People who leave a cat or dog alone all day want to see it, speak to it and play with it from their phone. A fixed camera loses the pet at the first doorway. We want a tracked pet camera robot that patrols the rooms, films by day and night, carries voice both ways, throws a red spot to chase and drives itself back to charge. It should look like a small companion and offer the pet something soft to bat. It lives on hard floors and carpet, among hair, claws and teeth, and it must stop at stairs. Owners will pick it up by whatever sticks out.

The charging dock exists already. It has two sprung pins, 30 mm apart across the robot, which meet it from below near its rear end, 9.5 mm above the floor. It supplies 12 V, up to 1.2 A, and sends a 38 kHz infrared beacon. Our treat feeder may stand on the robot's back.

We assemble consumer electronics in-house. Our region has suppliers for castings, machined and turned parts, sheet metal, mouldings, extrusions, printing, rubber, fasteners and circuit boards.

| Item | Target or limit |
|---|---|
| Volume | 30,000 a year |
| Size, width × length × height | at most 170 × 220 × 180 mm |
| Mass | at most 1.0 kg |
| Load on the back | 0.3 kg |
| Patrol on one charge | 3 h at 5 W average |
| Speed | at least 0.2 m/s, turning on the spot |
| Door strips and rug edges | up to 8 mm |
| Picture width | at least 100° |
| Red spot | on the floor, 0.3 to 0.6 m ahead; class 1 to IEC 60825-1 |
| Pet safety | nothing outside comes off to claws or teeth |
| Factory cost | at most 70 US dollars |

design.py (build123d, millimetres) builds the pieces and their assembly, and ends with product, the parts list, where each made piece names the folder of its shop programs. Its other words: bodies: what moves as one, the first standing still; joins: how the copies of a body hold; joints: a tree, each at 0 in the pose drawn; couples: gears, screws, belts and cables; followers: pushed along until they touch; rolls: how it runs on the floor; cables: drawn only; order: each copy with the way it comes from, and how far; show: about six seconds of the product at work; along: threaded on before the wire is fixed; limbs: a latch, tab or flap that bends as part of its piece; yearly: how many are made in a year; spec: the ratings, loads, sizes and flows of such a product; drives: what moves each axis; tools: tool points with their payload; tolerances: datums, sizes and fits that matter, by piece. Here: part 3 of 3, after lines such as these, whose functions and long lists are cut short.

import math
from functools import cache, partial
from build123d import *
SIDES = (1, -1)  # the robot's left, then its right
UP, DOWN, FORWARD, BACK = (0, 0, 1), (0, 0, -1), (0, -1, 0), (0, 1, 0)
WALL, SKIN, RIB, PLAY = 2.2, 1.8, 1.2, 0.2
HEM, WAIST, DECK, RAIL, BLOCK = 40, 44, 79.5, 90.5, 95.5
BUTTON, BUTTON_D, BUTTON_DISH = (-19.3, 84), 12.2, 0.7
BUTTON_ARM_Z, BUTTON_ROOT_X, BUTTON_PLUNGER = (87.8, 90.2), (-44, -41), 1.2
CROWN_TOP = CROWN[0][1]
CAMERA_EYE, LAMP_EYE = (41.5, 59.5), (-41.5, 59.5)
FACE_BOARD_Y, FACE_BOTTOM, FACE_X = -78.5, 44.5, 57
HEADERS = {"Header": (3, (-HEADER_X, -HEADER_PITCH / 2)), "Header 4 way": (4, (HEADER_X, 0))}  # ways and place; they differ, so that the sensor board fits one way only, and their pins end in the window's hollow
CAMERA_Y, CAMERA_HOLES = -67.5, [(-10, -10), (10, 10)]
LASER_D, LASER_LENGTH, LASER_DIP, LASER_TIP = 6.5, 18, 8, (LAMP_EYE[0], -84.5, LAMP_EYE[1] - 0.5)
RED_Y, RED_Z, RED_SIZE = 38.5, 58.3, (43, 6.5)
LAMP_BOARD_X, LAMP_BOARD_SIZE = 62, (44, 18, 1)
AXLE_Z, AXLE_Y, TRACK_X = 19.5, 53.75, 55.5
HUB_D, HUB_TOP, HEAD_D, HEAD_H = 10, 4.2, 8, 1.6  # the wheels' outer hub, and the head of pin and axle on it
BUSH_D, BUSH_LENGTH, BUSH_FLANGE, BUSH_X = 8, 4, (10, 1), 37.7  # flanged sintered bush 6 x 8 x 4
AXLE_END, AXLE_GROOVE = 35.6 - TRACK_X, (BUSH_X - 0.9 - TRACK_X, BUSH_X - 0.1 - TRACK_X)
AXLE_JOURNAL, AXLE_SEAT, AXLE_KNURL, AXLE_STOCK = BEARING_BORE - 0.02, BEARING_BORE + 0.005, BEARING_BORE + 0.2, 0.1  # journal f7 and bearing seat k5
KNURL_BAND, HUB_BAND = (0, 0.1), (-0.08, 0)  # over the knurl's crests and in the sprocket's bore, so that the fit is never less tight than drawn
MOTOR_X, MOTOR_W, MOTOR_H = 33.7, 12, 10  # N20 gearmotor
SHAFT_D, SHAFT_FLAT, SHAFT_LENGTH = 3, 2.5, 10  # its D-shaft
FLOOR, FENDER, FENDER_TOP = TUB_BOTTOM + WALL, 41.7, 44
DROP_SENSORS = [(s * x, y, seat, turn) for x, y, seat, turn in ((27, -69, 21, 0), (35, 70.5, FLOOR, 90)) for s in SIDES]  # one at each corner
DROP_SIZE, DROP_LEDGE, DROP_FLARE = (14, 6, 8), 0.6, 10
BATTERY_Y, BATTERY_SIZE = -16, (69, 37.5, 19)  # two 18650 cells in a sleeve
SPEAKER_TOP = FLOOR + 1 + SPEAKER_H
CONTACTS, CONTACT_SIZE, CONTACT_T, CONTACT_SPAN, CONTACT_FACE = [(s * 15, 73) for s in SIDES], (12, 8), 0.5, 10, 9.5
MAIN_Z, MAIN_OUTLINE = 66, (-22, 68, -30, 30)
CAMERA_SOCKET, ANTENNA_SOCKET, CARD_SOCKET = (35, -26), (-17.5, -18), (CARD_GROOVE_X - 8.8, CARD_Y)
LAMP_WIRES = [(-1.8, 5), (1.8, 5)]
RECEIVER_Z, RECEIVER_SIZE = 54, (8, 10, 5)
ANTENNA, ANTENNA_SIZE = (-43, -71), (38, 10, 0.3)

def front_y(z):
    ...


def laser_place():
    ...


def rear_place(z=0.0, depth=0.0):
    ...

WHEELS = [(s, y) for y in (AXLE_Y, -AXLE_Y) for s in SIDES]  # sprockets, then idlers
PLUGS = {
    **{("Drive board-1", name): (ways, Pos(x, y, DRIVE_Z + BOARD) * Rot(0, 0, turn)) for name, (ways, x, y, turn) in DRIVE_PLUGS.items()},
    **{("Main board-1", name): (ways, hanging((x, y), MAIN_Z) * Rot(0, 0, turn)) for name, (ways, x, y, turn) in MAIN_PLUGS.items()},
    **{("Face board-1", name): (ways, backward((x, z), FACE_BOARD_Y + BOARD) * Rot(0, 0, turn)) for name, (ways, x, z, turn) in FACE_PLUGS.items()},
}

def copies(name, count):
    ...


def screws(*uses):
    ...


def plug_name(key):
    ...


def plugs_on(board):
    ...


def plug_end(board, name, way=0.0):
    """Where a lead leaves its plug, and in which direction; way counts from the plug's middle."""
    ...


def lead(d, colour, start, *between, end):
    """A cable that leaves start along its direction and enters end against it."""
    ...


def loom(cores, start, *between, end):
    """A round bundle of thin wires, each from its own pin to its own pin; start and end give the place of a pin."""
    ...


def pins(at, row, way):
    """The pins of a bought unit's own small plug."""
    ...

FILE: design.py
def arch(name, way):
    """Two points that lead a wire up behind the drive board and over into its plug."""
    x, y, z = plug_end("Drive", name, way)[0]
    return (x, y + 11, z - 1), (x, y + 5.5, z + 5.5)


def put(names, way=UP, travel=60):
    return {"put": names.split(", ") if isinstance(names, str) else names, "from": list(way), "travel": travel}


def made(name, material, finish, **more):
    return {name: {"folder": name.lower().replace(" ", "_"), "material": material, "finish": finish, **more}}


def over_axle(names, side, reach):
    """Lowered into the tub before the axle's end, and slid outward until its own end is at x = reach."""
    return {"put": names, "path": [[side * (TRACK_X + AXLE_END - reach - PLAY), 0, 0], [0, 0, 50]]}


def axle_steps(k, side):
    """While the axle is pressed in, a tube through the bush's empty seat backs the bearing's inner ring, so that the balls carry none of the force."""
    out = (side, 0, 0)
    return [
        put(f"Bearing outer ring-{k}, Bearing inner ring-{k}", out, 30), put(f"Felt washer-{k}", out, 30),
        {"group": f"sprocket {k}", "steps": [put(f"Sprocket-{k}"), put(f"Drive axle-{k}", out, 40)]}, put(f"@sprocket {k}", out, 45),
    ]


def track_steps(k, side):
    out = (side, 0, 0)
    rear, front = WHEELS[k - 1], WHEELS[k + 1]
    return [
        over_axle([f"Gearmotor-{k}", f"Gearmotor shaft-{k}"], side, MOTOR_X + SHAFT_LENGTH),
        {"group": f"clamp {k}", "steps": [put(f"Motor clamp-{k}"), put(f"Motor pad-{k}", DOWN, 20)]}, put(f"@clamp {k}"), put(screws(("motor", side))),
        put(f"Idler-{k}", out, 40), put(f"Idler pin-{k}", out, 45), put(f"Pin clip-{k}, Hub clip-{k}"),
        put(f"Pod-{k}", out, 40), put(screws(("pod", side)), out, 30), put(f"Track-{k}", out, 40),
        put(f"Wheel rim-{k}, Wheel rim-{k + 2}", out, 20), put(screws(rear, front), out, 20), put(f"Hub cap-{k}, Hub cap-{k + 2}, Pod clip-{k}", out, 20),
    ]


WHITE, DARK, BLACK = "#f6f5f1 plastic", "#3b3a35 plastic", "black plastic"
MOTOR = "gear motor N20, 6 V, 150:1, 1.6 A stall, with Hall sensors"
SWITCH = "tactile switch 6 x 6 x 5, 3.4 N"
WHEEL_NAMES = ["left sprocket", "right sprocket", "left idler", "right idler"]
BUTTON_SWING = 1.5
MOTOR_PLUG = (MOTOR_X - 27.75, AXLE_Y, AXLE_Z + 12)

product = {
    "name": "Tracked pet camera robot",
    "yearly": 30000,
    "pieces": {
        **made("Tub", "ABS", DARK), **made("Shell", "ABS", WHITE), **made("Top panel", "ABS", WHITE),
        **made("Tail", "silicone", "#f79440 plastic"), **made("Tail stem", "PA6", WHITE),
        **made("Fascia", "ABS", WHITE), **made("Lamp bezel", "ABS", WHITE), **made("Camera bezel", "ABS", WHITE),
        **made("Infrared ring", "PC", "#2a2526 plastic"), **made("Eye lens", "PC", "#22222a plastic"),
        **made("Sensor window", "PC", "#c4c4c0 plastic"), **made("Light window", "PC", "#9c9c98 plastic"),
        **made("Lens seal", "foam", "black foam"), **made("Sensor boot", "rubber EPDM", "black rubber"), **made("Microphone boot", "rubber EPDM", "black rubber"), **made("Front carrier", "ABS", BLACK),
        **made("Power button", "ABS", WHITE), **made("Light pipe", "PC", "clear"),
        **made("Left strip", "ABS", "#504f48 plastic"), **made("Right strip", "ABS", "#504f48 plastic"), **made("Red lens", "PC", "#b3302a plastic"),
        **made("Rear panel", "PC", DARK), **made("Nose", "ABS", DARK), **made("Pod", "ABS", WHITE), **made("Pod clip", "ABS", DARK),
        **made("Motor clamp", "PA6-GF30", BLACK), **made("Motor pad", "foam", "black foam"), **made("Felt washer", "felt", "grey felt"),
        **made("Sprocket", "acetal (POM)", "#4a4943 plastic"), **made("Idler", "acetal (POM)", "#4a4943 plastic"), **made("Wheel rim", "acetal (POM)", "#4a4943 plastic"),
        **made("Hub cap", "ABS", WHITE), **made("Track", "TPU", "#3b3a35 rubber"), **made("Idler pin", "stainless steel 304", "stainless steel"), **made("Drive axle", "cold-heading steel C10C", "blackened steel"),
        **made("Contact", "brass C260", "nickel"), **made("Speaker gasket", "foam", "black foam"), **made("Speaker clamp", "galvanised steel DX51D", "zinc steel"),
        **made("Battery pad", "foam", "black foam"), **made("Battery retainer", "ABS", BLACK),
        **made("Heat spreader", "aluminium 5052-H32", "aluminium"), **made("Thermal pad", "silicone", "#7fa6c9 rubber"),
        **made("Drive board", "FR4", "green plastic"), **made("Main board", "FR4", "green plastic"), **made("Face board", "FR4", "green plastic"),
        **made("Sensor board", "FR4", "green plastic"), **made("Lamp board", "FR4", "green plastic"),
        "Gearmotor": {"bought": MOTOR, "finish": "brass", "material": "steel", "grams": 13},
        "Gearmotor shaft": {"bought": MOTOR, "finish": "steel", "material": "steel", "grams": 1},
        "Bearing outer ring": {"bought": "BEARING 686"}, "Bearing inner ring": {"bought": "BEARING 686"},
        "Bush": {"bought": "flanged sintered bronze bush 6 x 8 x 4, oiled", "finish": "bronze", "material": "sintered bronze", "grams": 0.8},
        "Pin clip": {"bought": "DIN6799 3.2"}, "Hub clip": {"bought": "DIN6799 5"},
        "Battery": {"bought": "lithium-ion pack 2S 18650, 7.4 V 2600 mAh, with protection, balancing and thermistor", "finish": "blue plastic", "grams": 100},
        "Camera": {"bought": "camera module 4 MP, M12 lens 120 degrees, with infrared filter changer, 3.3 V 0.4 W", "finish": BLACK, "grams": 12},
        "Laser": {"bought": "red laser module 650 nm class 1, 6.5 x 18, 3.3 V 20 mA", "finish": "brass", "material": "brass", "grams": 3},
        "Speaker": {"bought": "speaker 28 mm, 8 ohm 1 W", "finish": "zinc steel", "grams": 6},
        "Drop sensor": {"bought": "infrared cliff sensor module with crossed beams, 8 to 40 mm, 3.3 V 10 mA", "finish": BLACK, "grams": 1},
        "Dock receiver": {"bought": "infrared receiver module 38 kHz, 3.3 V 1 mA", "finish": BLACK, "grams": 1},
        "Antenna": {"bought": "flexible Wi-Fi antenna with U.FL lead", "finish": BLACK, "grams": 1},
        "Processor": {"bought": "vision processor QFN-88 10 x 10, 1.2 W", "finish": BLACK, "grams": 0.3},
        "Ranging sensor": {"bought": "time-of-flight sensor VL53L3CX, 3.3 V 20 mA", "finish": BLACK, "grams": 0.03},
        "Microphone": {"bought": "MEMS microphone MP45DT02, top port, 3.3 V 1 mA", "finish": BLACK, "grams": 0.05},
        **{name: {"bought": f"board-to-board connector, {ways} pins at 2 mm, 5 mm high, 2 A a pin", "finish": BLACK, "material": "PA6", "grams": 0.1} for name, (ways, at) in HEADERS.items()},
        "Card socket": {"bought": "push-push microSD socket", "finish": "steel", "grams": 0.5},
        "Power switch": {"bought": SWITCH, "finish": BLACK, "grams": 0.3}, "Switch stem": {"bought": SWITCH, "finish": BLACK, "grams": 0.05},
        **{f"Plug {ways} way": {"bought": f"JST PH socket with plug, {ways} way, 2 A a pin", "finish": "#eee8d8 plastic", "material": "PA6", "grams": 0.1 * ways} for ways in (2, 3, 5, 6, 8)},
        "Dock plug": {"bought": "JST XH socket with plug, 2 way, 3 A a pin", "finish": "#eee8d8 plastic", "material": "PA6", "grams": 0.4},
        "Speaker plug": {"bought": "Molex PicoBlade socket with plug, 2 way, 1 A a pin", "finish": "#eee8d8 plastic", "material": "PA6", "grams": 0.1},
        "Screw": {"bought": "TAPPING 2.2x6.5"}, "Face screw": {"bought": "TAPPING 2.2x8"}, "Case screw": {"bought": "TAPPING 2.9x9.5"},
    },
    "bodies": {
        "body": ["Tub-1"], "switch stem": ["Switch stem-1"],
        **{WHEEL_NAMES[k - 1]: [f"Sprocket-{k}", f"Drive axle-{k}", f"Gearmotor shaft-{k}", f"Bearing inner ring-{k}", f"Hub clip-{k}", f"Wheel rim-{k}", f"Hub cap-{k}", *screws(WHEELS[k - 1])] for k in (1, 2)},
        **{WHEEL_NAMES[k + 1]: [f"Idler-{k}", f"Wheel rim-{k + 2}", f"Hub cap-{k + 2}", *screws(WHEELS[k + 1])] for k in (1, 2)},
    },
    "joins": [
        ["Top panel-1", "Shell-1", "snap"], ["Tail stem-1", "Top panel-1", "snap"], ["Tail-1", "Tail stem-1", "overmould"],
        *[[piece + "-1", "Fascia-1", "glue"] for piece in ("Lamp bezel", "Camera bezel", "Infrared ring", "Sensor window", "Light window")],
        ["Eye lens-1", "Camera bezel-1", "glue"], ["Eye lens-2", "Lamp bezel-1", "glue"], ["Lens seal-1", "Eye lens-1", "glue"],
        ["Sensor boot-1", "Ranging sensor-1", "press"], ["Microphone boot-1", "Microphone-1", "press"], ["Laser-1", "Front carrier-1", "glue"], ["Dock receiver-1", "Rear panel-1", "glue"],
        *[[piece + "-1", "Shell-1", "glue"] for piece in ("Power button", "Light pipe", "Antenna", "Rear panel")],
        *[[strip, "Shell-1", how] for strip in ("Left strip-1", "Right strip-1") for how in ("glue", "snap")],  # the barbs hold them while the glue sets
        ["Red lens-1", "Left strip-1", "glue"], ["Red lens-2", "Right strip-1", "glue"],
        ["Power switch-1", "Face board-1", "solder"], ["Microphone-1", "Face board-1", "solder"], ["Processor-1", "Main board-1", "solder"], ["Card socket-1", "Main board-1", "solder"],
        ["Ranging sensor-1", "Sensor board-1", "solder"], *[[name + "-1", board, "solder"] for name in HEADERS for board in ("Face board-1", "Sensor board-1")],
        *[[plug_name(key), key[0], "solder"] for key in PLUGS],
        ["Thermal pad-1", "Heat spreader-1", "glue"],  # it clings by its own tack until it is squeezed
        ["Battery pad-1", "Battery retainer-1", "glue"], ["Speaker gasket-1", "Tub-1", "glue"], *[[f"Motor pad-{k}", f"Motor clamp-{k}", "glue"] for k in (1, 2)],
        *[[f"{piece}-{k}", "Tub-1", how] for k in (1, 2) for piece, how in (("Bearing outer ring", "press"), ("Bush", "press"), ("Idler pin", "press"), ("Felt washer", "glue"), ("Lamp board", "glue"))],
        *[[sensor, "Tub-1", "press"] for sensor in copies("Drop sensor", 4)],
        *[[f"{piece}-{k}", f"Drive axle-{k}", "press"] for k in (1, 2) for piece in ("Sprocket", "Bearing inner ring")],
        *[[f"Pod clip-{k}", f"Pod-{k}", "snap"] for k in (1, 2)], *[[f"Hub cap-{k}", f"Wheel rim-{k}", "snap"] for k in (1, 2, 3, 4)],
    ],
    "joints": [*[{"name": name, "type": "hinge", "on": "body", "moves": name, "at": [s * TRACK_X, y, AXLE_Z], "axis": [1, 0, 0]} for name, (s, y) in zip(WHEEL_NAMES, WHEELS)],
               {"name": "switch stem", "type": "slide", "on": "body", "moves": "switch stem", "at": [BUTTON[0], FACE_BOARD_Y, BUTTON[1]], "axis": list(BACK), "range": [0, 0.25]}],
    "followers": [{"joint": "switch stem", "between": ["Switch stem-1", "power button"], "toward": -1}],
    "couples": [{"follows": WHEEL_NAMES[k + 1], "drive": WHEEL_NAMES[k - 1], "between": [f"Idler-{k}", f"Sprocket-{k}"], "belt": f"Track-{k}"} for k in (1, 2)],
    "drives": [{"joint": WHEEL_NAMES[k - 1], "by": [f"Gearmotor-{k}", f"Gearmotor shaft-{k}"], "rated": 0.06, "peak": 0.21, "speed": 900} for k in (1, 2)],  # peak: at the bridge's limit of 1.5 A
    "rolls": {"along": list(FORWARD), "wheels": [[name, f"Wheel rim-{k + 1}"] for k, name in enumerate(WHEEL_NAMES)]},
    "tools": [{"on": "Top panel-1", "at": [0, 0, CROWN_TOP], "payload_kg": 0.3}],  # an allowance for the optional treat feeder
    "limbs": [{"name": "power button", "of": "Power button-1", "box": [[BUTTON_ROOT_X[1] - BUTTON[0] + 0.5, -8, -2], [8, 8, 3]], "at": [BUTTON_ROOT_X[1], front_y(BUTTON[1]) + WALL + 0.6, BUTTON[1]], "axis": [0, 0, 1], "range": [0, BUTTON_SWING]}],
    # Rails: battery 7.4 V, 3.8 A with both motors stalled, on two pins a pole -> 4 A fuse -> H-bridge DRV8848 (6 V by PWM, limited to 1.5 A a motor) -> a resettable fuse for each motor, which holds 0.6 A and opens in a stall.
    # Dock 12 V, 1.2 A -> fuse, blocking and surge diodes -> step-down charger, 1 A -> fuse -> battery. A diode and a transistor feed the system from the dock while it is there, else from the battery.
    # On the drive board, battery -> 3.3 V, 10 mA (controller, inertial sensor) and system -> 5 V, 2 A -> 3.3 V, 60 mA (Hall and drop sensors). 5 V, 1 A by the link -> 3.3, 1.8 and 0.9 V on the main board, and on to the face board.
    # Motors and their Hall sensors: H-bridge and controller timers, 6-way leads, pin to pin (motor, 3.3 V, A, B, ground, motor); the right motor lies turned round, with its pin 1 at the rear. Four drop sensors: controller inputs, 3-way leads. Side lamps: a transistor, 2-way leads.
    # Speaker: amplifier on the main board, by the link and a pair of wires. Camera: processor, flat flex; its filter changer: H-bridge DRV8837 on the main board, pulses of 0.15 A at 3.3 V, by the same flex. Dock receiver: processor, 3-way lead. Antenna: Wi-Fi chip, coaxial lead.
    # Lamps, laser, light sensor, microphone and power switch: face board, 8-way lead; ranging sensor: sensor board, on two headers. There is no brake or stop button; the controller puts the bridge to sleep.
    "cables": [
        *[wire for s, name in zip(SIDES, ("left", "right")) for wire in loom(6, pins((s * MOTOR_PLUG[0], *MOTOR_PLUG[1:]), (0, s, 0), UP), (s * 12, 48, 42), (s * 21, 33, 52), (s * 22, 23.5, 56), end=partial(plug_end, "Drive", name + " motor"))],
        *[lead(1.2, colour, ((-31.3 + 1.3 * k, BATTERY_Y + BATTERY_SIZE[1] / 2, 21.5), BACK), (-30 + 1.3 * k, 16, 24), (-15 + 2 * k, 27, 35), *arch("battery", k), end=plug_end("Drive", "battery", k))
          for k, colour in enumerate(("red", "red", "white", "black", "black"), -2)],
        *[lead(1.2, colour, ((*at, CONTACT_FACE + CONTACT_T), UP), (s * 14, 72, 24), (s * 3, 63, 37), (s + 2, 36, 47), arch("dock", s / 2)[1], end=plug_end("Drive", "dock", s / 2)) for s, at, colour in zip(SIDES, CONTACTS, ("black", "red"))],
        *[lead(1, colour, ((8.5 + s, 36, SPEAKER_TOP - 2.5), UP), (8.5 + s, 32, 32), *arch("speaker", s / 2), end=plug_end("Drive", "speaker", s / 2)) for s, colour in zip(SIDES, ("black", "red"))],
        *[wire for s, (x, y, seat, turn), name in zip(SIDES, DROP_SENSORS[:2], ("left", "right"))
          for wire in loom(3, pins((x, y, seat + DROP_SIZE[2]), (1, 0, 0), UP), (s * 26, -63, 44), (s * 27.5, -53, 54.5), (s * 30.5, -46, 56), end=partial(plug_end, "Drive", name + " drop"))],
        *[wire for s, (x, y, seat, turn), name in zip(SIDES, DROP_SENSORS[2:], ("left", "right"))
          for wire in loom(3, pins((x, y, seat + DROP_SIZE[2]), BACK, UP), (s * 35, 66, 34), (s * 34, 45, 46), (s * 31.5, 22, 56), (s * 30.5, 6, 58.5), end=partial(plug_end, "Drive", name + " rear drop"))],
        *[lead(1, colour, ((s * LAMP_BOARD_X, RED_Y + s * u, FENDER_TOP + v), (-s, 0, 0)), (s * 50, RED_Y - 8 + s * u, 53), (s * 37, 13 + s * u, 55), end=plug_end("Drive", name + " lamp", math.copysign(0.5, u)))
          for s, name in zip(SIDES, ("left", "right")) for (u, v), colour in zip(LAMP_WIRES, ("red", "black"))],
        *loom(8, partial(plug_end, "Main", "link"), (46, 16, 49.5), (53, 2, 48), (51, -15, 50), (38, -29, 53), (20, -31, 53), (10, -19, 53), (14, -7, 54), (23, -9, 56.5), end=partial(plug_end, "Drive", "link")),  # slack to lay the shell beside the tub
        *loom(8, partial(plug_end, "Face", "face"), (-2, -55, 52), (-3, -28, 50), (-5, -12, 49), (-11, -5, 49.5), end=partial(plug_end, "Main", "face")),
        *[lead(0.8, colour, ((laser_place() * Pos(s, 0, -LASER_LENGTH)).position, -Plane(laser_place()).z_dir), (-38, -57.5, 63 + s), (-30, -54.5, 63 + s), (-22, -59, 64 + s), end=plug_end("Face", "laser", s / 2)) for s, colour in zip(SIDES, ("red", "black"))],
        lead(0.3, "orange", ((CAMERA_EYE[0], CAMERA_Y + 3.2, CAMERA_EYE[1] + 7), BACK), (37, -50, 63), (CAMERA_SOCKET[0], -38, 64), end=((CAMERA_SOCKET[0], MAIN_OUTLINE[2] + 1, MAIN_Z - 0.8), FORWARD)),
        lead(0.8, "black", ((ANTENNA[0] + 4, ANTENNA[1] + 3, BLOCK - WALL - 0.8), BACK), (-38, -58, 86), (-36, -55, 72), (-32, -42, 63), (-25, -23, 64), end=((*ANTENNA_SOCKET, MAIN_Z - 1.5), (-1, 0, 0))),
        *loom(3, pins((rear_place() * Pos(0, RECEIVER_Z, -RECEIVER_SIZE[2])).position, (1, 0, 0), FORWARD), (-8, 60, 56), (-15, 34, 57), (-16, 22, 52.5), end=partial(plug_end, "Main", "beacon")),
    ],
    "order": [
        put("Tub-1"), put(copies("Contact", 2) + copies("Drop sensor", 4) + ["Speaker gasket-1"]), put("Speaker-1"), put("Speaker clamp-1"),
        put("Nose-1", FORWARD, 20), put(screws("contacts", "speaker") + copies("Face screw", 6)[4:]),
        *axle_steps(1, 1), *axle_steps(2, -1), *(over_axle([f"Bush-{k}"], s, BUSH_X + BUSH_LENGTH) for k, s in enumerate(SIDES, 1)),
        *track_steps(1, 1), *track_steps(2, -1),
        put("Battery-1"), {"group": "retainer", "steps": [put("Battery retainer-1"), put("Battery pad-1", DOWN, 30)]}, put("@retainer"), put(screws("retainer")),
        {"group": "drive board", "steps": [put("Drive board-1"), put(plugs_on("Drive board-1"), UP, 20)]}, put("@drive board"), put(screws("drive board")), put(copies("Lamp board", 2)),
        {"group": "camera eye", "steps": [put("Camera bezel-1"), put("Eye lens-1", BACK, 20), put("Lens seal-1", BACK, 20)]},
        {"group": "lamp eye", "steps": [put("Lamp bezel-1"), put("Eye lens-2", BACK, 20)]},
        {"group": "sensor board", "steps": [put("Sensor board-1"), put("Ranging sensor-1", FORWARD, 20), put([name + "-1" for name in HEADERS], BACK, 20)]},
        {"group": "face board", "steps": [put("Face board-1"), put("Power switch-1, Switch stem-1", FORWARD, 20), put("Microphone-1", FORWARD, 20), put(plugs_on("Face board-1"), BACK, 20), put("@sensor board", FORWARD, 20), put("Sensor boot-1, Microphone boot-1", FORWARD, 20)]},

        {"group": "face", "steps": [
            put("Fascia-1"), put("Infrared ring-1", FORWARD, 20), put("@camera eye", FORWARD, 20), put("@lamp eye", FORWARD, 20), put("Light window-1", FORWARD, 20), put("Sensor window-1", BACK, 20),
            put("@face board", BACK, 20), put("Front carrier-1", BACK, 30), put(copies("Face screw", 4), BACK, 30), put("Camera-1", BACK, 40), put(screws("camera"), BACK, 20),
            put("Laser-1", -Plane(laser_place()).z_dir, 40)]},
        {"group": "main board", "steps": [put("Main board-1"), put(["Processor-1", "Card socket-1", *plugs_on("Main board-1")], DOWN, 20)]},
        {"group": "spreader", "steps": [put("Heat spreader-1"), put("Thermal pad-1", UP, 20)]},
        {"group": "left strip", "steps": [put("Left strip-1"), put("Red lens-1", (-1, 0, 0), 20)]},
        {"group": "right strip", "steps": [put("Right strip-1"), put("Red lens-2", (1, 0, 0), 20)]},
        {"group": "rear panel", "steps": [put("Rear panel-1"), put("Dock receiver-1", FORWARD, 20)]},
        {"group": "upper half", "steps": [
            put("Shell-1"), {"put": ["Power button-1", "Light pipe-1"], "path": [[0, 4.5, 0], [0, 0, -60]]}, put("Antenna-1", DOWN),
            put("@face", DOWN), put(screws("carrier"), DOWN), put("@main board", DOWN), put(screws("main board"), DOWN), put("@spreader", DOWN), put(screws("spreader"), DOWN),
            put("@left strip", (1, 0, 0), 20), put("@right strip", (-1, 0, 0), 20), put("@rear panel", BACK, 20)]},
        put("@upper half"), put(copies("Case screw", 4)),
        {"group": "tail", "steps": [put("Tail stem-1"), put("Tail-1")]},
        {"group": "top", "steps": [put("Top panel-1"), put("@tail", UP, 20)]}, put("@top", UP, 40),
    ],
    "show": [{"move": {"power button": BUTTON_SWING}, "seconds": 0.3}, {"move": {"power button": 0}, "light": True, "seconds": 0.3}, {"move": {"roll": 240}, "seconds": 1.8},
             {"move": {"roll": 140}, "seconds": 1}, {"move": {"roll": 280}, "seconds": 1.1}, {"move": {"roll": 0}, "seconds": 2}],
    "tolerances": {"Drive axle": {"features": [{"at": [AXLE_KNURL / 2, 0, HUB_TOP / 2], "size": list(KNURL_BAND)}]},
                   "Sprocket": {"features": [{"at": [0, 0, HUB_TOP / 2], "size": list(HUB_BAND)}]}},
    "spec": {"grams": 800, "size": [149, 191, 158], "volts": 7.4, "watts": 5, "run_hours": 3},
}
